**Background**

A firm rents class sets of robot car kits to schools. Pupils build a four-wheel programmable car, drive it by gamepad or let it find its own way, and take it apart again. Each kit goes through many builds a year and gets hard use. About 2,000 kits are needed a year. It is a cheap product.

**Goals**

- Carry 0.3 kg on the deck and weigh no more than 1 kg with cells.
- Reach 0.5 m/s on a level floor at nominal battery voltage.
- Turn on the spot with the payload on a hard classroom floor.
- Straddle a 50 mm cube, the firm's course marker, without touching it.
- Measure distances from 0.05 to 3 m over 180 degrees ahead.
- Run for 1.5 hours of mixed driving.
- Withstand a hand pressing down on the deck with 50 N.

**Constraints**

- The built car, with its wiring, fits a storage bay 300 mm long, 210 mm wide and 240 mm high.
- Power is 7.2 V nominal from the firm's rechargeable AA cells of 2 Ah.
- The controller accepts Uno-pattern boards. The firm's gamepad receiver, 42 x 11 x 50 mm, plugs into a nine-pin socket.
- Drive units interchange with the firm's stock: 19 mm thick, with a 5.4 mm shaft with flats 3.7 mm apart, 37 mm over both ends, and two M3 bolts 17.5 mm apart, 20.5 mm from the shaft.
- Lessons include opening a drive and counting its teeth, so single gears must be available as spares.
- Pupils use hand tools and do not solder. Use is indoors and dry.
- The maker is a small teaching-kit shop that works in sheet plastic and small mouldings. Its moulding machines take parts up to 80 mm across, and it has no press tools for sheet metal.

---

**What turning and a leaning hand ask for**

I budget 0.8 kg for the car, so with payload it weighs 1.1 kg, or 2.7 N a wheel. Level driving takes little torque. Turning on the spot is the hard case, because all four tyres scrub sideways.

With a 200 mm wheelbase, a 161 mm track and friction of 0.7, each wheel must push 0.7 x 2.7 x 200/257 = 1.5 N. At a radius of 33.5 mm that is 0.05 N m.

A hand adds 50 N. In the middle of the deck, four wheels share it, (50 + 11)/4 = 15 N each. Over a corner, the far wheel lifts and the near one takes about 40 N.

**Getting a deck over a 50 mm cube**

A steered axle cannot turn the car on the spot, so the wheels are fixed and the two sides run at different speeds.

The obvious chassis lays the drive units flat under one deck. Its underside would be about 33.5 + 11.3 = 45 mm up, which already hits the cube, and the battery has no place yet. So I stand the drives up in legs and put the deck on top.

Each side frame is two equal plates with a drive clamped in each leg. The legs lean 30 degrees toward the middle, so their tops reach only a few millimetres past a 158 mm deck while the axles stay 200 mm apart. Upright legs would reach 35 mm past it at each end.

The battery box hangs 12 mm under the deck with its six cells side by side. Its lid is 59.5 mm above the floor. Two layers of cells would bring that down to about 44.5 mm and fail. The inner shaft ends leave 66 mm of width for the cube.

**Sheet for the frame, steel where screws return**

The side plates are about 232 mm long, too big for the moulding machines. Deck and side plates are therefore laser cut from 4 mm acrylic, which needs no tool.

The deck spans 76 mm between the inner plates. A 50 N hand gives 50 x 76/4 = 950 N mm. Over a 50 mm strip less a screw hole that is about 8 MPa. A 3 mm deck would see 14 MPa, and I want to stay under 10 MPa in acrylic full of holes.

Threads in acrylic would not outlast repeated builds. Four 8 mm square steel blocks sit between the plates, each with two M3 threads for the deck and one M2.5 thread for each plate.

**Four drives that a class can open**

Complete drive units are easy to buy, but their gears are not sold singly. At 8,000 units a year moulds are justified, so I make case and gears and buy the motor with its pinion.

The steps are 24/8, 30/15, 30/15 and 36/9, or 48:1. A toothed crown turns the drive through 90 degrees, and the three spur steps stack on two axes 11.25 mm apart. The gears are acetal, which runs on steel and brass with little grease. The case halves are ABS, with 1.2 mm walls and drafted sides.

The output shaft is two acetal ends pressed onto a 2 mm hardened pin. A 12 mm brass sleeve sets the distance between them and carries the second gear. With 40 N on one wheel, the moment at the case wall is 40 x 20 = 800 N mm. If the pin took it all, it would see about 1,000 MPa, which hardened steel bears. The shaft runs directly in case walls only 1.3 mm thick. In normal driving the outer one sees about 0.6 MPa, and with the hand over a corner about 9 MPa, so its wear has to be tested.

**What the motors really get**

At stall the pack, its leads and the bridge leave 7.2 - 1.1 - 1.4 - 1.6 = 3.1 V. Through 4.6 ohm that is 0.68 A. At 0.16 N m an ampere, less the 0.15 A it takes to run free, a wheel gets just over 0.08 N m. A turn needs 0.05 N m, above the 0.04 N m that the motor may give continuously, so the car may spin only in short bursts.

Running free, the wheels turn at about 165 rpm at 7.2 V. On 67 mm tyres that is 0.58 m/s. A 50 mm tyre would give only 0.43 m/s.

The bridge is a stock L298N module with its heat sink. It wastes more voltage than a modern bridge, but it comes complete and cheap.

**Wheels that come off by hand**

Rims are moulded ABS and tyres are pressed natural rubber, stretched about 2% onto their seats. The rim's socket slips over the shaft, and four small ribs grip the flats. I aim for 50 N or less to fit or remove a wheel.

**A head that looks both ways**

One HC-SR04 range sensor on an SG90 servo covers 180 degrees; fixed sensors would need several units. The head swings on a 25.5 mm radius and passes the nearest board by about 5 mm. The servo stalls at 0.16 N m, to be tested against the drag of the wires.

The sensor snaps into a 2 mm PET bracket, cut flat and bent hot. Each holding ring stays sprung, a lasting strain in which acrylic would craze. A 3 mm acrylic plate carries the servo's ears over the deck's window.

**Boards, leads and protection**

Controller and bridge lie side by side across the 130 mm deck, the head is in front and the receiver behind. A shield brings the controller's pins out to plug-in headers. A step-down converter supplies 5 V, and an adapter board makes 3.3 V for the receiver; neither circuit is modelled yet.

Motor leads, battery, fuse and switch are soldered at the maker's bench. Pupils meet only plugs and screw terminals. Each motor has its own two leads to the bridge's screw terminal, since two motors on shared leads could only be changed as a wired pair. The front motors' leads come up through two holes of their own in the deck. The sensor's leads rise in a loop with slack for panning.

A resettable fuse holds 2.5 A. The boards and motors at rated torque take 1.9 A. The fuse opens on a short, but a lasting stall at 2.8 A trips only the bridge's thermal cut-out. How to protect the motors has to be worked out.

In such a stall the heat sink gets too hot to touch, and pupils reach in there. A hood therefore stands over it, 1.6 to 2 mm clear at the sides and held by two of the bridge's screws. Air enters under its edge and leaves through slots 3 mm wide. No way in is over 5 mm, too narrow for a finger. The hood is moulded in nylon, which bears more heat than ABS.

**Order of building and repair**

Each side frame is built lying down: outer plate, blocks, two drives, inner plate, four bolts. The servo, the boards and the heat sink's hood go on the deck, then the deck is screwed onto the blocks. Switch and battery box follow, since their leads pass under the left inner plate. Head, plugs, wheels and cells come last.

Cells change through a lid with two screws. To open a drive, the class takes off both wheels of that side (on the right, the power plug too) and the outer plate, lifts the drive out, unhooks the motor's strap and removes two case screws. To change a drive, its two leads are also unscrewed from the bridge.

**Check against the brief**

- **Size:** met. It is 267 x 186 mm, and about 210 mm high over the wire loops, in a 300 x 210 x 240 mm bay.
- **Mass:** to be weighed. The budget is 0.8 kg, but an estimate piece by piece comes nearer 0.9 kg, still under 1 kg.
- **Payload:** met for strength (3 N against the hand's 50 N), but the open deck is only a strip about 34 mm long between the boards and the receiver; the firm must say if its load fits.
- **Hand load:** missed by calculation beside the servo's window, where 17 mm left of a 50 mm strip sees 21 MPa, over my 10. The servo plate must reach both side frames and grow from 3 to 5 mm thick and from 40 to 48 mm along the car. The open strip holds by calculation, and the shaft's pin with the hand over a corner; both are to be tested.
- **Speed:** 0.58 m/s running free, to be tested loaded.
- **Turning on the spot:** 0.05 N m needed against 0.08 N m at stall, to be tested. A grippier floor eats the margin.
- **50 mm cube:** met if it stands square, with 9.5 mm above it and 8 mm each side. Turned 45 degrees, it is 71 mm wide and hits the shaft ends, so the side frames must stand over 5 mm farther apart.
- **Scan:** 180 degrees takes the servo's full nominal travel, which has to be measured, as has the horn's centring. The sensor is rated from 0.02 to 4 m, to be tested in the car.
- **Running time:** to be tested. 14.4 Wh would last 2 hours at an average of 7 W, which assumes few hard turns.
- **Cells, controller, receiver and drive interfaces:** met (six AA bays, Uno holes, nine-pin socket, drives 19 mm thick and 37 mm over the shaft), except in the leads of the firm's stock drives. A single drive can be changed without soldering, but its leads must reach the bridge, and from the rear right that takes about 0.3 m. How long the stock drives' leads are, and who lengthens short ones, has to be settled with the firm; the model shows only the kit's own drives.
- **Single gears and no soldering in class:** met. The 8-tooth pinion comes on its motor, so it is also bought loose as a spare. Whether hand tools pull the output gear off its pin has to be tested.
- **Making:** met for mouldings, none over 67 mm of the 80 mm allowed. Who supplies the steel blocks and rubber tyres has to be settled.
- **Cost:** not costed.

Some weak spots stay open. Acrylic cracks if screws are forced, and only 2.6 mm of it lies above each side screw's hole; taller blocks must let it sit lower. The case screws cut their threads in ABS, and the wheel ribs wear with each removal, so case halves and rims are spares items; how many builds they last has to be tested. A stall on a spent pack can starve the bridge's logic, and the motors then let go; the controller's 5 V must feed it instead.

The hood keeps fingers off the heat sink but also slows its cooling. How hot hood and bridge run in a lasting stall has to be tested before release.

design.py (build123d, millimetres) builds the pieces and their assembly, and ends with product, the parts list, where each made piece names the folder of its shop programs. Its other words: bodies: what moves as one, the first standing still; joins: how the copies of a body hold; joints: a tree, each at 0 in the pose drawn; holds_by: the pair that keeps a setting, or hand, or load; couples: gears, screws, belts and cables; rolls: how it runs on the floor; cables: drawn only; order: each copy with the way it comes from, and how far; show: about six seconds of the product at work; along: threaded on before the wire is fixed; yearly: how many are made in a year; spec: the ratings, loads, sizes and flows of such a product; drives: what moves each axis; tools: tool points with their payload. Part 1 of 3:

FILE: design.py
"""Four-wheel robot car kit: acrylic bridge frame, four 1:48 gearmotors, panning ultrasonic head, gamepad receiver.

The car faces -x; -y is its left side.
"""
from math import acos, cos, pi, radians, sin, sqrt, tan

from build123d import *


UP = (Align.CENTER, Align.CENTER, Align.MIN)
DOWN = (Align.CENTER, Align.CENTER, Align.MAX)
AHEAD = (Align.MIN, Align.CENTER, Align.CENTER)
BOTH = (-1, 1)
DRAFT, PIN_DRAFT = 1, 0.6

# Frame
WHEELBASE = 200
TYRE_D = 67
AXLE_Z = TYRE_D / 2
PLATE = 4
DECK_L, DECK_W, DECK_R = 158, 130, 3
ARCH_RISE, BEAM_H = 26, 30
LEG_ANGLE, LEG_W, LEG_TOE, LEG_R = 30, 29, 11, 5
SHAFT_HOLE_D, PIP_HOLE_D, LUG_WINDOW = 13.5, 4.4, 6.5
M3_CLEAR, M3_SINK, M25_CLEAR, M2_CLEAR = 3.4, 6.8, 2.85, 2.2
BLOCK, BLOCK_X, BLOCK_PITCH = 8, 67.5, 9  # square bar between each pair of plates
FRAME_GAP, SIDE_SCREW_L = 19, 7
FRAME_TOP = AXLE_Z + ARCH_RISE + BEAM_H
DECK_TOP = FRAME_TOP + PLATE
FRAME_Y = DECK_W / 2 - PLATE - FRAME_GAP / 2
BLOCK_Z = FRAME_TOP - BLOCK / 2
WIRE_HOLE, SERVO_LEAD_HOLE, WIRE_HOLE_D = (28, -51), (-16, -10), 9
FRONT_HOLES = [(-38, k * 51) for k in BOTH]  # for the front motors' leads

# Gear case: x runs up the leg from the output shaft, +z is the wheel's side
CASE_NOSE, CASE_END, CASE_W, CASE_R = 11.3, 25, 22.6, 3.5
CASE_H, CASE_WALL, CASE_FLOOR, CASE_FILLET = FRAME_GAP / 2, 1.2, 1.3, 0.6
ROOM_H = CASE_H - CASE_FLOOR
CRADLE_END, CRADLE_H = 36.5, 8.7
BOLT_X, BOLT_PITCH, BOLT_HOLE_D = 20.5, 17.5, 3.3
CASE_SCREWS = [(22.1, -4.8), (22.1, 4.8)]
CASE_SCREW_SEAT, CASE_SCREW_SINK_D = 7.8, 3.5
PEG_CORNER, BOLT_BOSS_D, SCREW_BOSS_D, BOSS_R = 4.4, 5.2, 4.8, 1.7
PEGS, PEG_D = [(-8.9, -8.9), (-8.9, 8.9)], 1.5
TAB_L, TAB_W, TAB_H, TAB_HOLE_D = 5, 5, 1.3, 2.4
PIP_D, PIP_H = 4, 1.8
LUG_X, LUG_L, LUG_W, LUG_H = 31, 3, 4.8, 1.3
STRAP_T, STRAP_W, STRAP_R, STRAP_WEB = 0.5, 12.6, 2, 3.1
STRAP_WINDOW = (LUG_L + 0.5, LUG_W + 0.4)
STRAP_START = LUG_X - LUG_L / 2 - STRAP_WEB
MOTOR_D, MOTOR_FLATS, MOTOR_CAN_L, MOTOR_CAP_L, MOTOR_BOSS_D, MOTOR_SHAFT_D = 20, 15, 20, 5, 6, 2
STRAP_HOLE_D = MOTOR_BOSS_D + 0.4
MOTOR_END = CASE_END + MOTOR_CAN_L + MOTOR_CAP_L
TAG_X, TAG_Y, TAG_Z = MOTOR_END - 2.5, 7.4, -8.4

# Gear train, 3 x 2 x 2 x 4 = 48
MODULE, PRESSURE, BACKLASH, RUN = 0.5, 20, 0.06, 0.2
PINION_TEETH, CROWN_TEETH = 8, 24
SMALL_TEETH, LARGE_TEETH = 15, 30
LAST_TEETH, OUTPUT_TEETH = 9, 36
SHIFT, LAST_SHIFT = 0.2, 0.35
PIN_X = MODULE * (SMALL_TEETH + LARGE_TEETH) / 2
GEAR_PIN_D, GEAR_PIN_L, OUTPUT_PIN_D, OUTPUT_PIN_L = 1.5, 20, 2, 30
END_PLAY = 0.15
STACK = ROOM_H - END_PLAY
CROWN_FOOT = 0.05 - ROOM_H  # the pinion presses the crown gear onto the case's floor, and its teeth are set from there
CROWN_BACK, CROWN_ROOT, CROWN_TIP, CROWN_FACE = -4.4, -2.85, -1.65, (5.7, 6.6)
CROWN_INNER, CROWN_OUTER = (0.9, 0.4), (1.5, 0.28)  # a tooth's width at root and tip
SLEEVE_D, SLEEVE_L, PIN_SPARE = 3, 12, 1  # the sleeve sets the shaft's width, and the output gear's bore takes up the pin's length
SECOND_TOP = 5
GEAR_FACE = SECOND_TOP + END_PLAY
STUB_FACE = SLEEVE_L - GEAR_FACE
SECOND_WHEEL = (END_PLAY - STUB_FACE, -5)
THIRD_FOOT, THIRD_WHEEL, THIRD_HUB_D, THRUST_D = 2.9, (3.2, 4.8), 9, 4.4
OUTPUT_WHEEL, OUTPUT_HUB_D = (5.3, 7.7), 5.6
PINION_X, PINION_L = 16.5, 4
JOURNAL_D, SHOULDER_Z, FLANGE_D = 7, 10.5, 9
SHAFT_D, SHAFT_FLATS, SHAFT_TIP = 5.4, 3.7, 18.5  # the TT gearmotor's two-flat shaft
PIN_PRESS = 0.06

# Wheel: z = 0 is its middle plane, +z outboard
RIM_D, RIM_W, RIM_Y = 52, 25, 80.5
RIM_LIP_R, RIM_BORE_R, RIM_THROAT_R, RIM_WALL = 24, 22, 20.8, 2
RIM_SEAT_R, RIM_FLANGE, RIM_SEAT = 24.4, 1.4, 2.6
SPOKES, SPOKE_SINK, SPOKE_T, SPOKE_RISE = 5, 2.8, 3, 0.7  # solid spokes with a flat back
SPOKE_TIP_W, SPOKE_TAPER = 7, 10  # each flank leans so many degrees toward the tip
WINDOW_REACH, WINDOW_ROOT_R, WINDOW_CORNER_R, WINDOW_DRAFT = (21.3, 19.8), 4.7, 1.5, 5  # the reach at the spokes' face and back
DISH_D, DISH_FLOOR_D, DISH_DEPTH, CAP_D, HUB_D = 17, 12.5, 2, 9.5, 8.6
SOCKET_PLAY, RIB_CRUSH, RIB_D, RIB_PITCH = 0.05, 0.1, 1, 2.6  # the socket slips over the shaft, and four ribs grip its flats with 50 N at most
SPOKE_FACE = RIM_W / 2 - SPOKE_SINK
SPOKE_BACK = SPOKE_FACE - SPOKE_T
DISH_TOP = SPOKE_FACE + SPOKE_RISE
DISH_FLOOR = DISH_TOP - DISH_DEPTH
HUB_END = FRAME_Y + SHOULDER_Z - RIM_Y
TYRE_W, TYRE_WALL, BEAD_GRIP = 25.4, 2, 0.55
TREAD_W, TREAD_CROWN, CARCASS_CROWN, SHOULDER_R = 21, 1.4, 1, 3
TREAD_DEPTH, TREAD_ROWS, TREAD_BLOCK_L = 0.7, 30, 5.3
# Half a row of blocks, from the middle outward: the z of each block's two edges, and how far each edge is set along the tread
TREAD_BLOCKS = [((1, 0.2), (3.4, 0.5)), ((4.5, 0.4), (6.9, -0.1)), ((8, -0.4), (TREAD_W / 2, -0.7))]
# name, end (-1 front), side (-1 left), turn of the wheel
DRIVES = [("front left", -1, -1, 24), ("rear left", 1, -1, -1), ("front right", -1, 1, 34), ("rear right", 1, 1, 40)]

# Servo and head: the head's pieces face -x, with the pan axis at their origin
SERVO_X, SERVO_L, SERVO_W, SERVO_BELOW = -57, 22.6, 12, 16
SERVO_WINDOW_L = SERVO_L + 1.5  # the body passes with its lead folded down its front
EAR_SPAN, EAR_PITCH, EAR_T = 32.2, 28, 2.5
SERVO_DECK, SERVO_TOWER, SERVO_OFFSET = 6, 10, -5.4
SPLINE_D, SPLINE_TEETH, SPLINE_TOP = 4.8, 20, 12.3
MOUNT_L, MOUNT_Y, MOUNT_T = 40, (-9, 22), 3
MOUNT_HOLES = [(SERVO_X + 15 * k, 18) for k in (-1, 0, 1)]
SERVO_Z = DECK_TOP + MOUNT_T
PAN_X, PAN_POSE = SERVO_X + SERVO_OFFSET, 33
HORN_L, HORN_T, HORN_TOP, HORN_SINK, HORN_PITCH = 32, 1.5, 14.5, 1.5, 15
BRACKET_T, BRACKET_BEND, BRACKET_FRONT, BRACKET_HEEL = 2, 2, 7, 5.5
BRACKET_LOBE_R, BRACKET_NOTCH_R, EYE_RISE = 11.5, 2.5, 22
BRACKET_SCREW_D, BRACKET_ACCESS_D = 2, 4
CAN_PLAY, NUB_D, NUB_GRIP = 0.3, 3, 0.3  # each can lies in the bottom of a free hole, under a nub of the lobe
SLIT_W, SLIT_ANGLE = 0.4, 45  # a slit makes each lobe a spring arm
CAN_D, CAN_L, CAN_PITCH = 16, 12, 26  # HC-SR04
SENSOR_L, SENSOR_H, CRYSTAL_H = 45, 20, 3.5
SENSOR_FACE = BRACKET_T - BRACKET_FRONT + CRYSTAL_H  # the sensor is pushed in until its crystal meets the bracket
BRACKET_W = CAN_PITCH + 2 * BRACKET_LOBE_R

# Boards
PCB, SPACER_H, SPACER_D, BOARD_HOLE_D = 1.6, 3, 7, 3.2
BOARD_Z = DECK_TOP + SPACER_H
PITCH, PIN, PIN_L, HEADER_H, SOCKET_H, PLUG_H = 2.54, 0.64, 6, 2.6, 8.6, 14
HEADER_WAYS, PLUG_WAYS = (3, 4, 5, 6, 8), (3, 4, 5, 6)
CONTACT_GRIP = 0.04
TERMINAL_PITCH, TERMINAL_W, TERMINAL_H, TERMINAL_ENTRY = 5, 7.6, 10, 3.5
# Arduino Uno outline, holes and header rows (first pin, pins)
UNO_OUTLINE = [(0, 0), (66, 0), (66, 2.5), (68.6, 5.1), (68.6, 37.8), (66, 40.4), (66, 51.8), (64.5, 53.3), (0, 53.3)]
UNO_HOLES = [(13.97, 2.54), (15.24, 50.8), (66.04, 7.62), (66.04, 35.56)]
UNO_ROWS = {"power": ((27.94, 2.54), 8), "low": ((45.72, 50.8), 8), "analog": ((50.8, 2.54), 6), "high": ((23.88, 50.8), 8)}
UNO_AT = (-29.2, DECK_W / 2)
USB_AT, USB_SIZE = (-6.3, 38.1), (16.3, 12, 10.8)  # USB type B
JACK_AT, JACK_SIZE, JACK_AXIS = (-3.5, 7.6), (14.5, 9, 10.8), 6.3  # DC-005, set forward to clear the screw behind it
BARREL_D, BARREL_PIN_D, BARREL_L = 5.5, 2.1, 9.5  # 5.5 x 2.1 barrel plug
ELBOW, TAIL_L, TAIL_ANGLE = 9.5, 24, 42
SHIELD_X, SHIELD_Y = (8, 66), (-2.8, 53.7)
SHIELD_Z = BOARD_Z + PCB + SOCKET_H + HEADER_H
SHIELD_TERMINAL = (19.3, 3)
D0_X, D8_X, SIGNAL_Y, PORT_Y = 62, 39.1, 30.2, 14.2
# Headers that carry plugs: first pin, direction, pins. Those of one count have 5 V and ground on the same pins;
# the receiver's takes in the ground pin beside D13
SHIELD_PORTS = {"driver": ((D0_X - 7 * PITCH, SIGNAL_Y), 0, 6), "receiver": ((D8_X - 6 * PITCH, SIGNAL_Y), 0, 5), "servo": ((D8_X - PITCH, SIGNAL_Y), 90, 3),
                "sensor": ((27, PORT_Y), 90, 4), "supply": ((33, PORT_Y + PITCH), 90, 3)}
# Box headers for displays: first pin, pins in each of their two rows
SHIELD_BOXES, BOX_W, BOX_H = {"parallel display": ((D8_X - 5 * PITCH, 42.1), 7), "serial display": ((D0_X - 3 * PITCH, 42.1), 3)}, 8.9, 8.9
# The motor driver is the stock L298N module, which comes soldered, with its heat sink on
DRIVER_AT, DRIVER_SIZE, DRIVER_PITCH = (-8.8, -36.8), 43, 37
DRIVER_HOLES = [(a * DRIVER_PITCH / 2, b * DRIVER_PITCH / 2) for a in BOTH for b in BOTH]
MOTOR_TERMINAL, SUPPLY_TERMINAL = (8.5, 17.5), (17.6, -7.7)
DRIVER_PORT = ((18.5, 1.4), 90, 6)
CAPACITORS, CAPACITOR_D, CAPACITOR_H = [(2.9, -8.3), (9, 2.7)], 8, 10.5
SINK_W, SINK_L, SINK_H, SINK_BASE, SINK_FIN, SINK_FIN_L = 23, 16, 25, 2.5, 1.2, 6.5
SINK_FINS, SINK_TAPPED = (2.7, 6.9), 4.5
DIODE_X, DIODE_Y, DIODE_PITCH, DIODE_SIZE = -12.6, 16.2, 3.75, (2.6, 4.3, 2.2)  # SMA
DIODES = [(DIODE_X + n * DIODE_PITCH, k * DIODE_Y) for k in BOTH for n in range(4)]
REGULATOR_AT, REGULATOR_SIZE = (2.5, 10.3), (6.5, 6.1, 2.3)  # 78M05
JUMPER_AT = (11.5, SUPPLY_TERMINAL[1])
CHIP_X = -DRIVER_SIZE / 2 + SINK_FIN_L + SINK_BASE
CHIP_TAB, CHIP_HOLE_Z, CHIP_ROWS = 1.6, 17.7, (4.5, 9.58)  # Multiwatt 15
GUARD_T, GUARD_GAP, GUARD_RISE, GUARD_LIFT, GUARD_SLOT, GUARD_PITCH = 1.5, 2, 3, 4.5, 3, 5  # hood over the heat sink; no finger passes its gaps
ADAPTER_AT, ADAPTER_SIZE = (68.3, 0), (20, 48)
ADAPTER_HOLES = [(-5.3, -19.7), (-5.3, 19.7)]
ADAPTER_PORT = ((-6.8, 0), 90, 6)
RECEIVER_X, RECEIVER_SOCKET = 2, (8.6, 39, 6.4)
RECEIVER_T, RECEIVER_W, RECEIVER_H, RECEIVER_SEAM, RECEIVER_LID = 11, 42, 50, 13.5, 3.5
PAD_PIN_PITCH, PAD_LOBE_PITCH = 4, 13  # nine-pin gamepad plug

# Supply
SWITCH_AT, SWITCH_BUSH_D, SWITCH_PIVOT, SWITCH_THROW, SWITCH_LUGS, SWITCH_DEPTH = (46, -51), 6, 2.5, 13, 4.7, 13.5
CELLS, CELL_D, CELL_L, CELL_PITCH, CELL_BAY = 6, 14.3, 50.3, 15, 14.6  # AA, IEC 60086
HOLDER_X, HOLDER_L, HOLDER_W, HOLDER_H, HOLDER_WALL, HOLDER_FLOOR, HOLDER_GAP = 17, 93.4, 59, 16.8, 1.7, 2.3, 12  # under the deck
HOLDER_HOLES = [(HOLDER_X - 2 * CELL_PITCH, 20), (HOLDER_X + 2 * CELL_PITCH, 0), (HOLDER_X - 2 * CELL_PITCH, -20)]
LID_T, LID_SEAT, EAR_D, EAR_H = 1.2, 1.3, 9, 7  # the box hangs lid down; a screw goes into a nut in each of its ears
LID_SCREWS = [(k * (HOLDER_L + EAR_D) / 2, 0) for k in BOTH]
EAR_TOP = HOLDER_H - LID_SEAT
CONTACT_T, CONTACT_BUTTON, EYELET_D = 0.4, 0.4, 2.5
SPRING_WIRE, SPRING_FOOT_D, SPRING_TIP_D, SPRING_FREE = 0.6, 8, 4.8, 8  # 1.7 N/mm, solid at 2.6: 5 to 7 N on cells of 49.2 to 50.5
HOLDER_END = HOLDER_W / 2 - HOLDER_WALL
CELL_Z = HOLDER_FLOOR + CELL_D / 2
CELL_PLUS = HOLDER_END - CONTACT_T - CONTACT_BUTTON
SPRING_FITTED = CELL_PLUS + HOLDER_END - CONTACT_T - CELL_L
CELL_XS = [(k - (CELLS - 1) / 2) * CELL_PITCH for k in range(CELLS)]
TAG_OUT, TAG_RISE = HOLDER_WALL + CONTACT_T, 6
FUSE_SIZE, FUSE_PITCH, FUSE_LEG, FUSE_OUT = (8.9, 3, 11), 5.1, 0.8, 2.2  # radial resettable fuse
WIRE_D, TWIN_D, HITCH_R = 1.3, 1.8, 6


def polar(r, angle):
    return r * cos(angle), r * sin(angle)


def place(at, turn=0, z=0):
    return Pos(*at, z) * Rot(0, 0, turn)


def round_corners(sketch, radius, *corners):
    fillet([v for v in sketch.vertices() if any((Vector(v) - Vector(at)).length < 0.01 for at in corners)], radius)


# ---------------------------------------------------------------- frame

def up_leg(along, across, end):
    """A point of the side plate, from the axle: along the leg, and across it toward the car's middle."""
    a = radians(LEG_ANGLE)
    return end * (WHEELBASE / 2 - along * sin(a) - across * cos(a)), along * cos(a) - across * sin(a)


def leg_edge(across, height, end):
    a = radians(LEG_ANGLE)
    return up_leg((height + across * sin(a)) / cos(a), across, end)


def make_side_plate():
    half, top = LEG_W / 2, ARCH_RISE + BEAM_H
    legs = [[leg_edge(half, ARCH_RISE, e), up_leg(-LEG_TOE, half, e), up_leg(-LEG_TOE, -half, e), leg_edge(-half, top, e)] for e in BOTH]
    with BuildPart() as plate:
        with BuildSketch() as outline:
            Polygon(*legs[1], *legs[0][::-1], align=None)
            fillet([v for v in outline.vertices() if abs(v.Y - ARCH_RISE) > 1], LEG_R)
            fillet([v for v in outline.vertices() if abs(v.Y - ARCH_RISE) < 1], PLATE / 2)
            for end in BOTH:
                with Locations(up_leg(0, 0, end)):
                    Circle(SHAFT_HOLE_D / 2, mode=Mode.SUBTRACT)
                with Locations(up_leg(PIN_X, 0, end)):
                    Circle(PIP_HOLE_D / 2, mode=Mode.SUBTRACT)
                with Locations([up_leg(BOLT_X, k * BOLT_PITCH / 2, end) for k in BOTH]):
                    Circle(M3_CLEAR / 2, mode=Mode.SUBTRACT)
                with Locations(up_leg(LUG_X, 0, end)):
                    RectangleRounded(LUG_WINDOW, LUG_WINDOW, 0.5, rotation=end * LEG_ANGLE, mode=Mode.SUBTRACT)
                with Locations((end * BLOCK_X, top - BLOCK / 2)):
                    Circle(M25_CLEAR / 2, mode=Mode.SUBTRACT)
        extrude(amount=PLATE)
    return plate.part


UNO = place(UNO_AT, -90, BOARD_Z)
SHIELD = place(UNO_AT, -90, SHIELD_Z)
DRIVER = place(DRIVER_AT, 0, BOARD_Z)
ADAPTER = place(ADAPTER_AT, 0, BOARD_Z)
BOARD_SCREWS = [tuple((board * Pos(*at)).position)[:2] for board, holes in ((UNO, UNO_HOLES), (DRIVER, DRIVER_HOLES), (ADAPTER, ADAPTER_HOLES)) for at in holes]
GUARD_SCREWS = BOARD_SCREWS[4:6]  # the motor driver's front pair also holds the hood
BLOCKS = [(end * BLOCK_X, side * FRAME_Y) for _, end, side, _ in DRIVES]
DECK_SCREWS = [(x, y + k * BLOCK_PITCH / 2) for x, y in BLOCKS for k in BOTH]


def make_deck():
    with BuildPart() as deck:
        with BuildSketch():
            RectangleRounded(DECK_L, DECK_W, DECK_R)
            with Locations(DECK_SCREWS + BOARD_SCREWS + MOUNT_HOLES + HOLDER_HOLES):
                Circle(M3_CLEAR / 2, mode=Mode.SUBTRACT)
            with Locations(WIRE_HOLE, SERVO_LEAD_HOLE, *FRONT_HOLES):
                Circle(WIRE_HOLE_D / 2, mode=Mode.SUBTRACT)
            with Locations(SWITCH_AT):
                Circle(SWITCH_BUSH_D / 2 + 0.15, mode=Mode.SUBTRACT)
            with Locations((SERVO_X, 0)):
                RectangleRounded(SERVO_WINDOW_L, SERVO_W + 1.5, 1, mode=Mode.SUBTRACT)
                RectangleRounded(EAR_SPAN + 0.8, 4.1, 0.5, mode=Mode.SUBTRACT)  # holds the servo's nuts
        extrude(amount=PLATE)
    return deck.part


def make_servo_plate():
    with BuildPart() as plate:
        with BuildSketch():
            with Locations((SERVO_X, sum(MOUNT_Y) / 2)):
                RectangleRounded(MOUNT_L, MOUNT_Y[1] - MOUNT_Y[0], 1.5)
            with Locations((SERVO_X, 0)):
                RectangleRounded(SERVO_WINDOW_L, SERVO_W + 0.5, 0.5, mode=Mode.SUBTRACT)  # SG90 cut-out
                SlotCenterToCenter(EAR_PITCH, M2_CLEAR, mode=Mode.SUBTRACT)  # the ears' screw holes open into it
            with Locations(MOUNT_HOLES):
                Circle(M3_CLEAR / 2, mode=Mode.SUBTRACT)
        extrude(amount=MOUNT_T)
    return plate.part


def make_corner_block():
    with BuildPart() as block:
        Box(BLOCK, FRAME_GAP, BLOCK)
        with GridLocations(0, BLOCK_PITCH, 1, 2):
            Cylinder(3 / 2, BLOCK, mode=Mode.SUBTRACT)  # tapped M3
        with Locations([Rot(90 * k, 0, 0) * Pos(0, 0, FRAME_GAP / 2) for k in BOTH]):
            Cylinder(2.5 / 2, (FRAME_GAP - BLOCK_PITCH) / 2, align=DOWN, mode=Mode.SUBTRACT)  # tapped M2.5
    return block.part


# ---------------------------------------------------------------- gearmotor

def gear_outline(teeth, shift=0):
    """Involute teeth, the first on +x."""
    alpha, pitch_r = radians(PRESSURE), MODULE * teeth / 2
    base, root, tip = pitch_r * cos(alpha), pitch_r + MODULE * (shift - 1.25), pitch_r + MODULE * (shift + (0.85 if teeth < 12 else 1))
    involute = lambda a: tan(a) - a
    half = lambda r: (MODULE * (pi / 2 + 2 * shift * tan(alpha)) - BACKLASH) / (2 * pitch_r) + involute(alpha) - involute(acos(min(base / r, 1)))
    radii, edges = (root, (max(root, base) + tip) / 2, tip), []
    for k in range(teeth):
        a, step = 2 * pi * k / teeth, 2 * pi / teeth
        rise, fall = [polar(r, a - half(r)) for r in radii], [polar(r, a + half(r)) for r in radii[::-1]]
        edges += [Edge.make_three_point_arc(*rise), Edge.make_line(rise[-1], fall[0]), Edge.make_three_point_arc(*fall), Edge.make_line(fall[-1], polar(root, a + step - half(root)))]
    return Face(Wire(edges))


def teeth_between(teeth, shift, low, high):
    extrude(Pos(0, 0, low) * gear_outline(teeth, shift), amount=high - low, dir=(0, 0, 1))


def post(d, low, high, at=(0, 0), draft=0, mode=Mode.ADD):
    """A round from low to high, d across at low; a positive draft narrows it upward."""
    with Locations((*at, low)):
        if draft:
            Cone(d / 2, d / 2 - (high - low) * tan(radians(draft)), high - low, align=UP, mode=mode)
        else:
            Cylinder(d / 2, high - low, align=UP, mode=mode)


def two_flats(d, flats):
    with BuildSketch() as section:
        Circle(d / 2)
        Rectangle(flats, d + 1, mode=Mode.INTERSECT)
    return section.face()


def cradle_section(r, height, x):
    """The upper half of a flat-sided round, across the leg at x, with draft on its flanks."""
    y, lean = sqrt(r * r - height * height), 0.15
    middle = polar(r, (pi / 2 - acos(height / r)) / 2)
    flanks = [Edge.make_three_point_arc((x, k * r, 0), (x, k * (middle[0] - lean), middle[1]), (x, k * y, height)) for k in BOTH]
    return Face(Wire([flanks[0], Edge.make_line((x, -y, height), (x, y, height)), flanks[1], Edge.make_line((x, r, 0), (x, -r, 0))]))


def case_outline(inset):
    with BuildSketch() as outline:
        with Locations(((CASE_END - CASE_NOSE) / 2, 0)):
            Rectangle(CASE_END + CASE_NOSE - 2 * inset, CASE_W - 2 * inset)
        fillet(outline.vertices().group_by(Axis.X)[0], CASE_R - inset)
    return outline.face()


def case_room():
    """The room for the gears; the bosses of pegs, bolts and screws fill its corners."""
    nose, end, side = CASE_WALL - CASE_NOSE, CASE_END - CASE_WALL, CASE_W / 2 - CASE_WALL
    bolt, screw = BOLT_X - BOLT_BOSS_D / 2, CASE_SCREWS[1][1] - SCREW_BOSS_D / 2
    half = [(nose, side - PEG_CORNER), (nose + PEG_CORNER, side), (bolt, side), (bolt, BOLT_PITCH / 2 - 1.8), (CASE_SCREWS[1][0] - 1.3, screw), (end, screw)]
    bosses, nooks = ([(half[n][0], k * half[n][1]) for n in which for k in BOTH] for which in ((3, 4), (0, 1, 2, 5)))
    with BuildPart() as room:
        with BuildSketch() as outline:
            Polygon(*((x, -y) for x, y in half), *half[::-1], align=None)
            round_corners(outline, BOSS_R, *bosses)
            round_corners(outline, CASE_FILLET + 0.3, *nooks)
        extrude(amount=ROOM_H)
        draft(room.faces().filter_by(Axis.Z, reverse=True), Plane.XY, DRAFT)
        fillet(room.edges().group_by(Axis.Z)[-1], CASE_FILLET)
    return room.part


def case_half():
    """What both halves of the gear case share; z = 0 is their seam."""
    bolts = [(BOLT_X, k * BOLT_PITCH / 2) for k in BOTH]
    with BuildPart() as cradle:
        extrude(Plane.YZ.offset(CASE_END - 1) * Rot(0, 0, 90) * two_flats(MOTOR_D + 0.15, MOTOR_FLATS + 0.1), amount=MOTOR_CAN_L)
        split(bisect_by=Plane((CASE_END, 0, MOTOR_FLATS / 2), z_dir=(1, 0, -tan(radians(PIN_DRAFT)))))
    with BuildPart() as half:
        extrude(case_outline(0), amount=CASE_H, taper=DRAFT)
        extrude(cradle_section(CASE_W / 2 - 0.05, CRADLE_H, CASE_END - 1), amount=CRADLE_END - CASE_END + 1, dir=(1, 0, 0))
        with BuildSketch():
            with Locations((-CASE_NOSE - TAB_L / 2 + 0.5, 0)):
                RectangleRounded(TAB_L + 1, TAB_W, 0.8)
        extrude(amount=TAB_H)
        post(TAB_HOLE_D, 0, TAB_H, (-CASE_NOSE - TAB_L / 2, 0), mode=Mode.SUBTRACT)
        post(PIP_D, CASE_H, CASE_H + PIP_H, (PIN_X, 0), 3)
        with BuildSketch(Plane.XZ):  # the strap's hook, with a ramp toward the motor
            Polygon((LUG_X - LUG_L / 2, CRADLE_H), (LUG_X + LUG_L / 2, CRADLE_H), (LUG_X - 0.3, CRADLE_H + LUG_H), (LUG_X - LUG_L / 2, CRADLE_H + LUG_H), align=None)
        extrude(amount=LUG_W / 2, both=True)
        add(case_room(), mode=Mode.SUBTRACT)
        add(cradle.part, mode=Mode.SUBTRACT)
        split(bisect_by=Plane((CRADLE_END, 0, 0), z_dir=(-1, 0, -tan(radians(DRAFT)))))
        with Locations((CASE_END - 1, 0)):
            Cylinder(MOTOR_BOSS_D / 2 + 0.05, 2.4, rotation=(0, 90, 0), mode=Mode.SUBTRACT)
        post(JOURNAL_D + RUN, 0, CASE_H, mode=Mode.SUBTRACT)
        post(GEAR_PIN_D + 0.05, 0, GEAR_PIN_L / 2 + 0.2, (PIN_X, 0), mode=Mode.SUBTRACT)
        for at in bolts:
            post(BOLT_HOLE_D, 0, CASE_H, at, PIN_DRAFT, Mode.SUBTRACT)
    return half.part


def make_case_base():
    with BuildPart() as base:
        add(case_half())
        for at in CASE_SCREWS:
            post(1.35, 0, 7.5, at, PIN_DRAFT, Mode.SUBTRACT)
        for at in PEGS:
            post(PEG_D + 0.1, 0, 3, at, mode=Mode.SUBTRACT)
    return base.part


def make_case_cover():
    with BuildPart() as cover:
        add(case_half())
        for at in CASE_SCREWS:
            post(2.1, 0, CASE_H, at, PIN_DRAFT, Mode.SUBTRACT)
            post(CASE_SCREW_SINK_D, CASE_SCREW_SEAT, CASE_H, at, mode=Mode.SUBTRACT)
        for at in PEGS:
            post(PEG_D, -2, 0, at)
        chamfer(cover.edges().group_by(Axis.Z)[0], 0.3)
    return cover.part


def make_crown_gear():
    def tooth_section(r, root_w, tip_w):
        return Face(Wire.make_polygon([(r, -root_w / 2, CROWN_ROOT), (r, root_w / 2, CROWN_ROOT), (r, tip_w / 2, CROWN_TIP), (r, -tip_w / 2, CROWN_TIP)]))

    tooth = Solid.make_loft([tooth_section(CROWN_FACE[0], *CROWN_INNER).outer_wire(), tooth_section(CROWN_FACE[1] - 0.05, *CROWN_OUTER).outer_wire()], ruled=True)
    with BuildPart() as gear:
        teeth_between(SMALL_TEETH, SHIFT, CROWN_FOOT, CROWN_BACK)
        post(2 * CROWN_FACE[1], CROWN_BACK, CROWN_ROOT)
        post(THRUST_D, CROWN_ROOT, THIRD_FOOT - END_PLAY, draft=DRAFT)
        with PolarLocations(0, CROWN_TEETH):
            add(tooth)
        post(GEAR_PIN_D + RUN, CROWN_FOOT, STACK, mode=Mode.SUBTRACT)
    return gear.part


def make_second_gear():
    with BuildPart() as gear:
        teeth_between(LARGE_TEETH, -SHIFT, *SECOND_WHEEL)
        teeth_between(SMALL_TEETH, SHIFT, SECOND_WHEEL[1], SECOND_TOP)
        post(MODULE * (SMALL_TEETH + 2.6), SECOND_WHEEL[1], CROWN_ROOT + 0.3, draft=PIN_DRAFT)
        with BuildSketch(Plane.XZ):  # the bore is drafted from both ends
            r, waist = (SLEEVE_D + RUN) / 2, (SECOND_WHEEL[0] + SECOND_TOP) / 2
            Polygon((0, SECOND_WHEEL[0]), (r + 0.06, SECOND_WHEEL[0]), (r, waist), (r + 0.06, SECOND_TOP), (0, SECOND_TOP), align=None)
        revolve(axis=Axis.Z, mode=Mode.SUBTRACT)
    return gear.part


def make_third_gear():
    with BuildPart() as gear:
        teeth_between(LARGE_TEETH, -SHIFT, *THIRD_WHEEL)
        teeth_between(LAST_TEETH, LAST_SHIFT, THIRD_WHEEL[1], STACK)
        post(THIRD_HUB_D, THIRD_FOOT, THIRD_WHEEL[0])  # keeps the wheel off the motor's pinion
        post(GEAR_PIN_D + RUN, -STACK, STACK, mode=Mode.SUBTRACT)
    return gear.part


def shaft_end(low, flange, floor):
    """Thrust flange, journal and two-flat end, with the seat of the pin that joins the two ends."""
    post(FLANGE_D, flange, STACK)
    post(JOURNAL_D, STACK, SHOULDER_Z)
    extrude(Pos(0, 0, SHOULDER_Z) * two_flats(SHAFT_D, SHAFT_FLATS), amount=SHAFT_TIP - SHOULDER_Z)
    post(OUTPUT_PIN_D - PIN_PRESS, low, floor, mode=Mode.SUBTRACT)
    post(OUTPUT_PIN_D + 0.04, low, low + 4.7, draft=PIN_DRAFT, mode=Mode.SUBTRACT)  # leads the pin in


def make_output_gear():
    with BuildPart() as gear:
        teeth_between(OUTPUT_TEETH, -LAST_SHIFT, *OUTPUT_WHEEL)
        post(OUTPUT_HUB_D, GEAR_FACE, OUTPUT_WHEEL[0])
        shaft_end(GEAR_FACE, OUTPUT_WHEEL[0], OUTPUT_PIN_L / 2 + PIN_SPARE)
        chamfer(gear.edges().group_by(Axis.Z)[-1], 0.4)
    return gear.part


def make_shaft_stub():
    with BuildPart() as stub:
        shaft_end(STUB_FACE, STUB_FACE, OUTPUT_PIN_L / 2)
        chamfer(stub.edges().group_by(Axis.Z)[-1], 0.4)
    return stub.part


def make_motor_strap():
    with BuildPart() as strap:
        with BuildSketch(Plane.XZ):
            for grow, mode in ((STRAP_T, Mode.ADD), (0, Mode.SUBTRACT)):
                with Locations((MOTOR_END + grow, 0)):
                    RectangleRounded(MOTOR_END, 2 * (CRADLE_H + grow), STRAP_R + grow, align=(Align.MAX, Align.CENTER), mode=mode)
        extrude(amount=STRAP_W / 2, both=True)
        split(bisect_by=Plane.YZ.offset(STRAP_START))
        with Locations((STRAP_START + STRAP_WEB, 0)):
            Box(*STRAP_WINDOW, FRAME_GAP, align=AHEAD, mode=Mode.SUBTRACT)
        with Locations((MOTOR_END, 0)):
            Cylinder(STRAP_HOLE_D / 2, 4, rotation=(0, 90, 0), mode=Mode.SUBTRACT)
    return strap.part


# The motor's pieces lie along z, its front face at z = 0 and its flats toward x.
def make_motor_can():
    with BuildPart() as can:
        extrude(two_flats(MOTOR_D, MOTOR_FLATS), amount=MOTOR_CAN_L)
        fillet(can.edges().group_by(Axis.Z)[0], 0.8)
        post(MOTOR_BOSS_D, -1.6, 0)
        post(13.4, 0.6, MOTOR_CAN_L, mode=Mode.SUBTRACT)
        post(MOTOR_SHAFT_D + 0.06, -2, 1, mode=Mode.SUBTRACT)
        with Locations([(0, k * MOTOR_D / 2, MOTOR_CAN_L) for k in BOTH]):
            Box(4, 3, 2.5, align=DOWN, mode=Mode.SUBTRACT)
    return can.part


def make_motor_cap():
    with BuildPart() as cap:
        extrude(Pos(0, 0, MOTOR_CAN_L) * two_flats(MOTOR_D, MOTOR_FLATS), amount=MOTOR_CAP_L)
        fillet(cap.edges().group_by(Axis.Z)[-1], 1.5)
        post(MOTOR_BOSS_D, MOTOR_CAN_L + MOTOR_CAP_L, MOTOR_CAN_L + MOTOR_CAP_L + 2)
        with Locations([(0, k * (MOTOR_D / 2 - 0.9), MOTOR_CAN_L) for k in BOTH]):
            Box(4, 1.2, 2.5, align=DOWN)
        with Locations([(-TAG_Z - 1, k * TAG_Y, TAG_X - CASE_END) for k in BOTH]):
            Box(3, 0.4, 1.8)  # solder tags
        post(10, MOTOR_CAN_L, MOTOR_CAN_L + 3.5, mode=Mode.SUBTRACT)
        post(MOTOR_SHAFT_D + 0.06, MOTOR_CAN_L, MOTOR_END, mode=Mode.SUBTRACT)
    return cap.part


def make_motor_rotor():
    with BuildPart() as rotor:
        with BuildSketch(Plane.XY.offset(4)):  # three poles
            Circle(12.6 / 2)
            with PolarLocations(5.4, 3):
                Rectangle(4, 1.6, mode=Mode.SUBTRACT)
        extrude(amount=12)
        post(4.5, 0.7, MOTOR_CAN_L + 3.4)
        post(MOTOR_SHAFT_D, PINION_X - CASE_END, MOTOR_CAN_L + MOTOR_CAP_L + 2.4)
    return rotor.part


def make_motor_pinion():
    with BuildPart() as pinion:
        teeth_between(PINION_TEETH, LAST_SHIFT, 0, PINION_L)
        post(MOTOR_SHAFT_D, 0, PINION_L, mode=Mode.SUBTRACT)
    return pinion.part


# ---------------------------------------------------------------- wheel

def spoke_window(z):
    """The opening between two spokes at the height z, centred on +x; it narrows toward the spokes' back."""
    sunk = SPOKE_FACE - z
    inset, reach = sunk * tan(radians(WINDOW_DRAFT)), WINDOW_REACH[0] + sunk / SPOKE_T * (WINDOW_REACH[1] - WINDOW_REACH[0])
    half = pi / SPOKES + radians(SPOKE_TAPER)
    x, y = polar(RIM_BORE_R, pi / SPOKES - SPOKE_TIP_W / 2 / RIM_BORE_R)
    apex = (x - y / tan(half) + inset / sin(half), 0)
    with BuildSketch() as window:
        with Locations(apex):
            Polygon((0, 0), polar(RIM_D, -half), polar(RIM_D, half), align=None)
        Circle(reach, mode=Mode.INTERSECT)
        fillet([v for v in window.vertices() if abs(v.Y) > 1], WINDOW_CORNER_R)
        round_corners(window, WINDOW_ROOT_R - inset, apex)
    return Pos(0, 0, z) * window.face()


def make_rim():
    r, w = RIM_D / 2, RIM_W / 2
    flange, seat = w - RIM_FLANGE, w - RIM_FLANGE - RIM_SEAT
    cap = [(CAP_D / 2 - 0.1, DISH_TOP - 0.5), (CAP_D / 2, DISH_FLOOR)]
    face = [(DISH_FLOOR_D / 2, DISH_FLOOR), (DISH_D / 2, DISH_TOP), (RIM_BORE_R, SPOKE_FACE), (RIM_LIP_R, w)]
    waist = (RIM_THROAT_R + RIM_WALL + 0.1, SPOKE_BACK - 0.5)
    back = [(RIM_SEAT_R - RIM_WALL + 0.5, -w), (RIM_THROAT_R, SPOKE_BACK), (HUB_D / 2 + 0.3, SPOKE_BACK)]
    window = Solid.make_loft([spoke_window(z).outer_wire() for z in (SPOKE_BACK, DISH_TOP + 0.1)], ruled=True)
    depth = SHAFT_TIP - SHOULDER_Z + 0.2
    with BuildPart() as socket:  # its round ends centre the wheel; its flats have draft
        post(SHAFT_D + SOCKET_PLAY, HUB_END, HUB_END + depth)
        with BuildSketch(Plane.XY.offset(HUB_END)):
            Rectangle(SHAFT_FLATS + SOCKET_PLAY + 2 * depth * tan(radians(PIN_DRAFT)), HUB_D)
        extrude(amount=depth, taper=PIN_DRAFT, mode=Mode.INTERSECT)
    with BuildPart() as rim:
        with BuildSketch(Plane.XZ) as section:
            Polygon((0, cap[0][1]), *cap, *face, (r - 0.4, w), (r, w - 0.5), (r, flange + 0.1), (RIM_SEAT_R, flange), (RIM_SEAT_R, seat), waist,
                    (RIM_SEAT_R, -seat), (RIM_SEAT_R, -flange), (r, -flange - 0.1), (r, 0.5 - w), (r - 0.4, -w), *back,
                    (HUB_D / 2, HUB_END + 0.4), (HUB_D / 2 - 0.4, HUB_END), (0, HUB_END), align=None)
            round_corners(section, 0.5, *cap)
            round_corners(section, 1, *face, waist, *back)
        revolve(axis=Axis.Z)
        with PolarLocations(0, SPOKES, 180 / SPOKES):
            add(window, mode=Mode.SUBTRACT)
        add(socket.part, mode=Mode.SUBTRACT)
        chamfer(rim.faces().sort_by(Axis.Z)[0].inner_wires()[0].edges(), 0.6)
        with Locations((0, 0, HUB_END + 2)), GridLocations(SHAFT_FLATS - RIB_CRUSH + RIB_D, RIB_PITCH, 2, 2):
            Cylinder(RIB_D / 2, depth - 2, align=UP)
            Cone(RIB_D / 4, RIB_D / 2, 1.2, align=DOWN)
        post(SHAFT_FLATS - 0.4, HUB_END + depth, DISH_FLOOR - 0.5, draft=DRAFT, mode=Mode.SUBTRACT)
    return rim.part


def carcass_section(sink=0):
    """All within the tyre's smooth carcass, so far under its skin: a crown between round shoulders and flat sidewalls."""
    r, w = TYRE_D / 2 - TREAD_DEPTH - sink, TYRE_W / 2 - sink
    crown_r = (TREAD_W / 2) ** 2 / (2 * CARCASS_CROWN) - sink
    with BuildSketch() as section:
        with Locations((r - crown_r, 0)):
            Circle(crown_r)
        Rectangle(TYRE_D, 2 * w, align=AHEAD[:2], mode=Mode.INTERSECT)
        fillet([v for v in section.vertices() if v.X > 1 and abs(v.Y) > 1], max(SHOULDER_R - sink, 1))
    return section.face()


def make_tyre():
    r, w, edge = TYRE_D / 2, TREAD_W / 2, TYRE_D / 2 - TREAD_CROWN
    flange, lip = RIM_W / 2 - RIM_FLANGE, RIM_D / 2 - 0.1  # the beads are stretched onto their seats, and a drafted lip hugs each flange
    toe, wall = RIM_SEAT_R - BEAD_GRIP, TYRE_W / 2 - TYRE_WALL
    bore = [(toe, flange), (lip, flange), (lip + 0.15, RIM_W / 2 - 0.3), (lip + 1.6, TYRE_W / 2), (0, TYRE_W / 2)]
    with BuildPart() as row:  # the blocks stand on the crown and run out before the shoulders
        with BuildSketch(Plane.XZ):
            with BuildLine():
                ThreePointArc((edge, -w), (r, 0), (edge, w))
                Polyline((edge, w), (edge - 1, w), (edge - 1, -w), (edge, -w))
            make_face()
        revolve(axis=Axis.Z)
        with BuildSketch(Plane.YZ):
            for (z0, y0), (z1, y1) in TREAD_BLOCKS:
                corners = [(y + end * TREAD_BLOCK_L / 2, z) for y, z, end in ((y0, z0, -1), (y0, z0, 1), (y1, z1, 1), (y1, z1, -1))]
                for turn in (0, 180):
                    Polygon(*corners, align=None, rotation=turn)
        extrude(amount=r + 1, mode=Mode.INTERSECT)
    with BuildPart() as tyre:
        with BuildSketch(Plane.XZ):
            add(carcass_section())
            add(carcass_section(TYRE_WALL), mode=Mode.SUBTRACT)
            for k in BOTH:
                Polygon(*[(toe, k * (flange - RIM_SEAT + 0.4)), (RIM_D / 2 + 2, k * wall), (toe, k * wall)][::k], align=None)
            Polygon(*((x, -z) for x, z in bore[::-1]), *bore, align=None, mode=Mode.SUBTRACT)
        revolve(axis=Axis.Z)
        with PolarLocations(0, TREAD_ROWS):
            add(row.part)
    return tyre.part


# ---------------------------------------------------------------- servo and head

def spline_outline():
    return Face(Wire.make_polygon([polar(SPLINE_D / 2 - 0.2 * (k % 2), pi * k / SPLINE_TEETH) for k in range(2 * SPLINE_TEETH)]))


def make_servo_case():
    with BuildPart() as case:
        with BuildSketch(Plane.XY.offset(-SERVO_BELOW)):
            RectangleRounded(SERVO_L, SERVO_W, 0.8)
        extrude(amount=SERVO_BELOW + SERVO_DECK)
        with BuildSketch():
            RectangleRounded(EAR_SPAN, SERVO_W, 0.8)
            with GridLocations(EAR_PITCH, 0, 2, 1):
                Circle(M2_CLEAR / 2, mode=Mode.SUBTRACT)
            with GridLocations(EAR_SPAN - 2, 0, 2, 1):
                Rectangle(3, 1.1, mode=Mode.SUBTRACT)
        extrude(amount=EAR_T)
        post(SERVO_W - 0.4, SERVO_DECK, SERVO_TOWER, (SERVO_OFFSET, 0))
        post(5.6, SERVO_DECK, SERVO_TOWER, (SERVO_OFFSET + SERVO_W / 2, 0))
        with BuildSketch(Plane.XY.offset(4 - SERVO_BELOW)):  # seam of the bottom cover
            Rectangle(SERVO_L + 1, SERVO_W + 1)
            RectangleRounded(SERVO_L - 0.4, SERVO_W - 0.4, 0.6, mode=Mode.SUBTRACT)
        extrude(amount=0.3, mode=Mode.SUBTRACT)
        post(SPLINE_D + 0.1, SERVO_DECK - 3, SERVO_TOWER, (SERVO_OFFSET, 0), mode=Mode.SUBTRACT)
        post(9.4, SERVO_DECK - 0.1, SERVO_TOWER - 1.4, (SERVO_OFFSET, 0), mode=Mode.SUBTRACT)
    return case.part


def make_servo_output():
    with BuildPart() as output:
        post(SPLINE_D, SERVO_DECK - 2.9, SERVO_TOWER + 0.2)
        post(9, SERVO_DECK, SERVO_TOWER - 1.5)
        extrude(Pos(0, 0, SERVO_TOWER + 0.2) * spline_outline(), amount=SPLINE_TOP - SERVO_TOWER - 0.2)
        post(1.3, SPLINE_TOP - 5.5, SPLINE_TOP, mode=Mode.SUBTRACT)
    return output.part


def make_servo_horn():
    with BuildPart() as horn:
        with BuildSketch(Plane.XY.offset(HORN_TOP - HORN_T)) as arms:
            Circle(3.2)
            with GridLocations(0, HORN_L - 4, 1, 2):
                Circle(2)
            make_hull()
            with Locations([(0, k * (HORN_PITCH / 2 + 2.2 * n)) for k in BOTH for n in range(-1, 4)]):
                Circle(1.25 / 2, mode=Mode.SUBTRACT)
        extrude(amount=HORN_T)
        post(7.2, SERVO_TOWER + 0.3, HORN_TOP)
        extrude(Pos(0, 0, SERVO_TOWER) * spline_outline(), amount=SPLINE_TOP - SERVO_TOWER, mode=Mode.SUBTRACT)
        post(2, SPLINE_TOP, HORN_TOP, mode=Mode.SUBTRACT)
        post(4.2, HORN_TOP - HORN_SINK, HORN_TOP, mode=Mode.SUBTRACT)
    return horn.part


def bracket_face(foot):
    """The upright's outline from the height foot upward: a lobe round each transducer."""
    with BuildSketch() as face:
        with Locations((0, foot)):
            Rectangle(BRACKET_W, EYE_RISE - foot, align=UP[::2])
        with Locations([(k * CAN_PITCH / 2, EYE_RISE) for k in BOTH]):
            Circle(BRACKET_LOBE_R)
        notch = EYE_RISE + sqrt((BRACKET_LOBE_R + BRACKET_NOTCH_R) ** 2 - (CAN_PITCH / 2) ** 2)
        Polygon((-CAN_PITCH / 2, EYE_RISE - 1), (CAN_PITCH / 2, EYE_RISE - 1), (CAN_PITCH / 2, EYE_RISE), (0, notch), (-CAN_PITCH / 2, EYE_RISE), align=None)
        with Locations((0, notch)):
            Circle(BRACKET_NOTCH_R, mode=Mode.SUBTRACT)
        with Locations([(k * CAN_PITCH / 2, EYE_RISE + CAN_PLAY / 2) for k in BOTH]):
            Circle((CAN_D + CAN_PLAY) / 2, mode=Mode.SUBTRACT)
        with Locations([(k * CAN_PITCH / 2, EYE_RISE + (CAN_D + NUB_D) / 2 - NUB_GRIP) for k in BOTH]):
            Circle(NUB_D / 2)
        with Locations([place((k * CAN_PITCH / 2, EYE_RISE), 90 + k * SLIT_ANGLE) for k in BOTH]):
            Rectangle(BRACKET_LOBE_R + 0.5, SLIT_W, align=AHEAD[:2], mode=Mode.SUBTRACT)
    return face.sketch


def make_sensor_bracket():
    outer = BRACKET_BEND + BRACKET_T
    with BuildPart() as bracket:
        with BuildSketch(Plane.XZ):
            with Locations((outer - BRACKET_FRONT, outer)):
                Circle(outer)
                Circle(BRACKET_BEND, mode=Mode.SUBTRACT)
                Rectangle(outer, outer, align=Align.MAX, mode=Mode.INTERSECT)
            with Locations((outer - BRACKET_FRONT, 0)):
                Rectangle(BRACKET_FRONT + BRACKET_HEEL - outer, BRACKET_T, align=Align.MIN)
        extrude(amount=BRACKET_W / 2, both=True)
        extrude(Plane.YZ.offset(-BRACKET_FRONT) * bracket_face(outer), amount=BRACKET_T, dir=(1, 0, 0))
        with GridLocations(0, HORN_PITCH, 1, 2):
            Cylinder(BRACKET_SCREW_D / 2, BRACKET_T, align=UP, mode=Mode.SUBTRACT)
        post(BRACKET_ACCESS_D, 0, BRACKET_T, mode=Mode.SUBTRACT)  # reaches the horn's centre screw
    return bracket.part

# The range sensor's pieces: z = 0 is the face of its board, +z its line of sight, +y up.
def make_sensor_board():
    with BuildPart() as board:
        with BuildSketch():
            Rectangle(SENSOR_L, SENSOR_H)
            with GridLocations(SENSOR_L - 3.6, SENSOR_H - 3.6, 2, 2):
                Circle(0.9, mode=Mode.SUBTRACT)
        extrude(amount=-PCB)
    return board.part


def make_transducer():
    with BuildPart() as can:
        post(CAN_D, 0, CAN_L)
        chamfer(can.edges().group_by(Axis.Z)[-1], 0.5)
        post(CAN_D - 3, CAN_L - 1.5, CAN_L, mode=Mode.SUBTRACT)
    return can.part


def make_transducer_mesh():
    with BuildPart() as mesh:
        post(CAN_D - 3, CAN_L - 1.5, CAN_L - 0.7)
    return mesh.part


def make_sensor_crystal():
    with BuildPart() as crystal:
        with BuildSketch():
            SlotOverall(10.5, 4)
        extrude(amount=CRYSTAL_H)
        fillet(crystal.edges().group_by(Axis.Z)[-1], 0.5)
    return crystal.part


def make_sensor_joint():
    with BuildPart() as joint:  # where a header pin is soldered
        post(1.6, 0, 1, draft=28)
    return joint.part


def make_sensor_chip():
    with BuildPart() as chip:  # SO-14 on the back
        Box(3.9, 8.7, 1.5, align=DOWN)
    return chip.part


def make_sensor_header():
    """Four angled pins on the board's back; z runs up along them."""
    with BuildPart() as header:
        with Locations((1.5 * PITCH, 0, 0)):
            Box(4 * PITCH, 2 * HEADER_H - 1, HEADER_H, align=UP)
        with Locations([(k * PITCH, 0, HEADER_H) for k in range(4)]):
            Box(PIN, PIN, PIN_L, align=UP)
    return header.part


# ---------------------------------------------------------------- boards and what stands on them
# Parts end at the board's face, without their solder tails

def bare_board(outline, holes):
    with BuildPart() as board:
        extrude(outline, amount=PCB, dir=(0, 0, 1))
        for at in holes:
            post(BOARD_HOLE_D, 0, PCB, at, mode=Mode.SUBTRACT)
    return board.part


def make_controller_board():
    with BuildSketch() as outline:
        Polygon(*UNO_OUTLINE, align=None)
        with Locations([(USB_AT[0] + 10.3, USB_AT[1] + k * 6) for k in BOTH]):  # legs of the USB socket
            Circle(2.3 / 2, mode=Mode.SUBTRACT)
        for x, y, turn in ((13.7, 0, 90), (7.7, 0, 90), (10.7, -4.7, 0)):  # blades of the jack
            with Locations((JACK_AT[0] + x, JACK_AT[1] + y)):
                SlotOverall(3, 1, rotation=turn, mode=Mode.SUBTRACT)
    return bare_board(outline.sketch, UNO_HOLES)


def make_sensor_shield():
    return bare_board(Pos(sum(SHIELD_X) / 2, sum(SHIELD_Y) / 2) * RectangleRounded(SHIELD_X[1] - SHIELD_X[0], SHIELD_Y[1] - SHIELD_Y[0], 1.5), [])


def make_driver_board():
    return bare_board(RectangleRounded(DRIVER_SIZE, DRIVER_SIZE, 1.5), DRIVER_HOLES)


def make_adapter_board():
    return bare_board(RectangleRounded(*ADAPTER_SIZE, 2), ADAPTER_HOLES)


def make_header(pins):
    """2.54 pin strip along +x, pin 1 at the origin."""
    with BuildPart() as header:
        with Locations((-PITCH / 2 + 0.05, 0, 0)):
            Box(pins * PITCH - 0.1, PITCH - 0.1, HEADER_H, align=(Align.MIN, *UP[1:]))
        with Locations([(k * PITCH, 0, HEADER_H) for k in range(pins)]):
            Box(PIN, PIN, PIN_L, align=UP)
    return header.part


def make_box_header(pins):
    """Two rows of pins along +x in a keyed shroud, pin 1 at the origin."""
    length = (pins + 3) * PITCH
    with BuildPart() as header:
        with Locations(((pins - 1) * PITCH / 2, PITCH / 2, 0)):
            Box(length, BOX_W, BOX_H, align=UP)
            with Locations((0, 0, HEADER_H)):
                Box(length - 2.4, BOX_W - 2.4, BOX_H, align=UP, mode=Mode.SUBTRACT)
                Box(4.2, BOX_W, BOX_H, align=(Align.CENTER, Align.MAX, Align.MIN), mode=Mode.SUBTRACT)
                with GridLocations(PITCH, PITCH, pins, 2):
                    Box(PIN, PIN, PIN_L, align=UP)
    return header.part


def make_socket(pins):
    with BuildPart() as socket:
        with Locations((-PITCH / 2 + 0.05, 0, 0)):
            Box(pins * PITCH - 0.1, PITCH - 0.1, SOCKET_H, align=(Align.MIN, *UP[1:]))
        with Locations([(k * PITCH, 0, SOCKET_H) for k in range(pins)]):
            Box(PIN - CONTACT_GRIP, PIN - CONTACT_GRIP, PIN_L + 0.5, align=DOWN, mode=Mode.SUBTRACT)
    return socket.part


def make_plug(pins):
    """Crimp housing of a jumper lead, as it stands on its pin strip."""
    with BuildPart() as plug:
        with Locations((-PITCH / 2 + 0.05, 0, HEADER_H)):
            Box(pins * PITCH - 0.1, PITCH - 0.1, PLUG_H, align=(Align.MIN, *UP[1:]))
        with Locations([(k * PITCH, 0, HEADER_H) for k in range(pins)]):
            Box(PIN - CONTACT_GRIP, PIN - CONTACT_GRIP, PIN_L + 0.5, align=UP, mode=Mode.SUBTRACT)
            with Locations((0, 0, PLUG_H)):
                Box(1.7, 1.7, 2, align=DOWN, mode=Mode.SUBTRACT)
            with Locations((0, PITCH / 2, 5)):
                Box(1.4, 0.8, 2.5, mode=Mode.SUBTRACT)
    return plug.part


def make_terminal(poles):
    """Screw terminal along x; the wires enter from -y."""
    w = TERMINAL_W / 2
    with BuildPart() as terminal:
        with BuildSketch(Plane.YZ):
            Polygon((-w, 0), (w, 0), (w, 6.5), (w - 1.2, TERMINAL_H), (1.2 - w, TERMINAL_H), (-w, 6.5), align=None)
        extrude(amount=poles * TERMINAL_PITCH / 2, both=True)
        for k in range(poles):
            x = (k - (poles - 1) / 2) * TERMINAL_PITCH
            post(3.6, TERMINAL_H - 1.5, TERMINAL_H, (x, 0), mode=Mode.SUBTRACT)
            with Locations((x, 0, TERMINAL_H - 1.5)):
                Box(3.2, 0.6, 1.2, mode=Mode.SUBTRACT)
            with Locations((x, -w, TERMINAL_ENTRY)):
                Box(3.2, TERMINAL_W, 3.4, mode=Mode.SUBTRACT)
    return terminal.part


def make_capacitor():
    with BuildPart() as capacitor:
        post(CAPACITOR_D, 1.2, CAPACITOR_H)
        fillet(capacitor.edges().group_by(Axis.Z)[-1], 0.5)
        post(CAPACITOR_D - 0.6, 0.8, 1.2)
        Box(CAPACITOR_D + 0.3, CAPACITOR_D + 0.3, 0.8, align=UP)
    return capacitor.part


def make_bridge_chip():
    """L298N, the back of its tab at x = 0."""
    with BuildPart() as chip:
        with Locations((0, 0, 3)):
            Box(4.5, 20, 10.7, align=(Align.MIN, *UP[1:]))
            Box(CHIP_TAB, 20, 17.5, align=(Align.MIN, *UP[1:]))
        with Locations((0, 0, CHIP_HOLE_Z)):
            Cylinder(3.75 / 2, 2 * CHIP_TAB, rotation=(0, 90, 0), mode=Mode.SUBTRACT)
        for k in range(15):
            x, y = CHIP_ROWS[1 - k % 2], (k - 7) * PITCH / 2
            with Locations((x, y, 0)):
                Box(0.5, 0.7, 3.5, align=UP)
            with Locations((2, y, 3)):
                Box(x - 2, 0.7, 0.5, align=(Align.MIN, *UP[1:]))
    return chip.part


def sink_section():
    """Fins toward -x, two wings round the chip; the chip's seat is at x = 0."""
    w, tip, wing = SINK_W / 2, -SINK_BASE - SINK_FIN_L, SINK_L - SINK_BASE - SINK_FIN_L
    with BuildSketch() as section:
        Rectangle(SINK_BASE, SINK_W, align=(Align.MAX, Align.CENTER))
        Rectangle(SINK_TAPPED, 2 * SINK_FINS[0], align=(Align.MAX, Align.CENTER))  # land for the chip's screw
        with Locations([(tip, k * y) for y in SINK_FINS for k in BOTH]):
            RectangleRounded(SINK_FIN_L + 1, SINK_FIN, 0.4, align=AHEAD[:2])
        with Locations([(tip, k * (w - SINK_FIN / 2)) for k in BOTH]):
            RectangleRounded(wing - tip, SINK_FIN, 0.4, align=AHEAD[:2])
    return section.sketch


def make_heat_sink():
    with BuildPart() as sink:
        extrude(sink_section(), amount=SINK_H)
        with Locations((0, 0, CHIP_HOLE_Z)):
            Cylinder(3 / 2, 2 * SINK_TAPPED, rotation=(0, 90, 0), mode=Mode.SUBTRACT)  # tapped M3
    return sink.part


def make_heat_guard():
    """Hood over the heat sink, placed like the chip: air enters under its edge and leaves through the slots."""
    middle, foot = SINK_L / 2 - SINK_BASE - SINK_FIN_L, -DRIVER_PITCH / 2 - CHIP_X
    length, width, room = SINK_L + 2 * GUARD_GAP, SINK_W + 2 * GUARD_GAP, SINK_H + GUARD_RISE
    with BuildPart() as guard:
        with BuildSketch():
            with Locations((foot, 0)):
                SlotCenterToCenter(DRIVER_PITCH, SPACER_D, rotation=90)
        extrude(amount=GUARD_T)
        with BuildSketch():
            with Locations((middle, 0)):
                RectangleRounded(length + 2 * GUARD_T, width + 2 * GUARD_T, 3)
        extrude(amount=room + GUARD_T, taper=DRAFT)
        with BuildSketch():
            with Locations((middle, 0)):
                RectangleRounded(length, width, 1.5)
        extrude(amount=room, taper=DRAFT, mode=Mode.SUBTRACT)
        with Locations((foot + SPACER_D / 2 + 0.5, 0, 0)):  # clears the diodes and the chip's legs
            Box(length, DRIVER_SIZE, GUARD_LIFT, align=(Align.MIN, *UP[1:]), mode=Mode.SUBTRACT)
        with BuildSketch(Plane.XY.offset(room)):
            with Locations([(middle, k * GUARD_PITCH) for k in range(-2, 3)]):
                RectangleRounded(length - 3, GUARD_SLOT, 1)
        extrude(amount=GUARD_T, mode=Mode.SUBTRACT)
        for k in BOTH:
            post(M3_CLEAR, 0, GUARD_T, (foot, k * DRIVER_PITCH / 2), mode=Mode.SUBTRACT)
    return guard.part


def make_chip_body(size):
    with BuildPart() as body:
        Box(*size, align=UP)
        chamfer(body.edges().group_by(Axis.Z)[-1], 0.2)
    return body.part


def make_diode_lead():
    with BuildPart() as foot:  # it leaves the diode's end toward +y
        with BuildSketch(Plane.YZ):
            Polygon((0, 0), (0.9, 0), (0.3, 1.2), (0, 1.2), align=None)
        extrude(amount=0.75, both=True)
    return foot.part


def make_regulator_jumper():
    with BuildPart() as jumper:
        Box(PITCH, 2 * PITCH, SOCKET_H, align=UP)
        with Locations((0, 0, SOCKET_H)):
            Box(1.2, 4, 1, align=DOWN, mode=Mode.SUBTRACT)
    return jumper.part


def make_usb_shell():
    with BuildPart() as shell:
        Box(*USB_SIZE, align=(Align.MIN, *UP[1:]))
        fillet(shell.edges().filter_by(Axis.X), 0.6)
        with BuildSketch(Plane.YZ) as mouth:
            with Locations((0, USB_SIZE[2] / 2)):
                Rectangle(8.5, 7.8)
            chamfer(mouth.vertices().group_by(Axis.Y)[-1], 1.5)
        extrude(amount=9, mode=Mode.SUBTRACT)
    return shell.part


def make_usb_tongue():
    with BuildPart() as tongue:
        with Locations((0.8, 0, USB_SIZE[2] / 2)):
            Box(8.2, 5.6, 3.2, align=AHEAD)
    return tongue.part
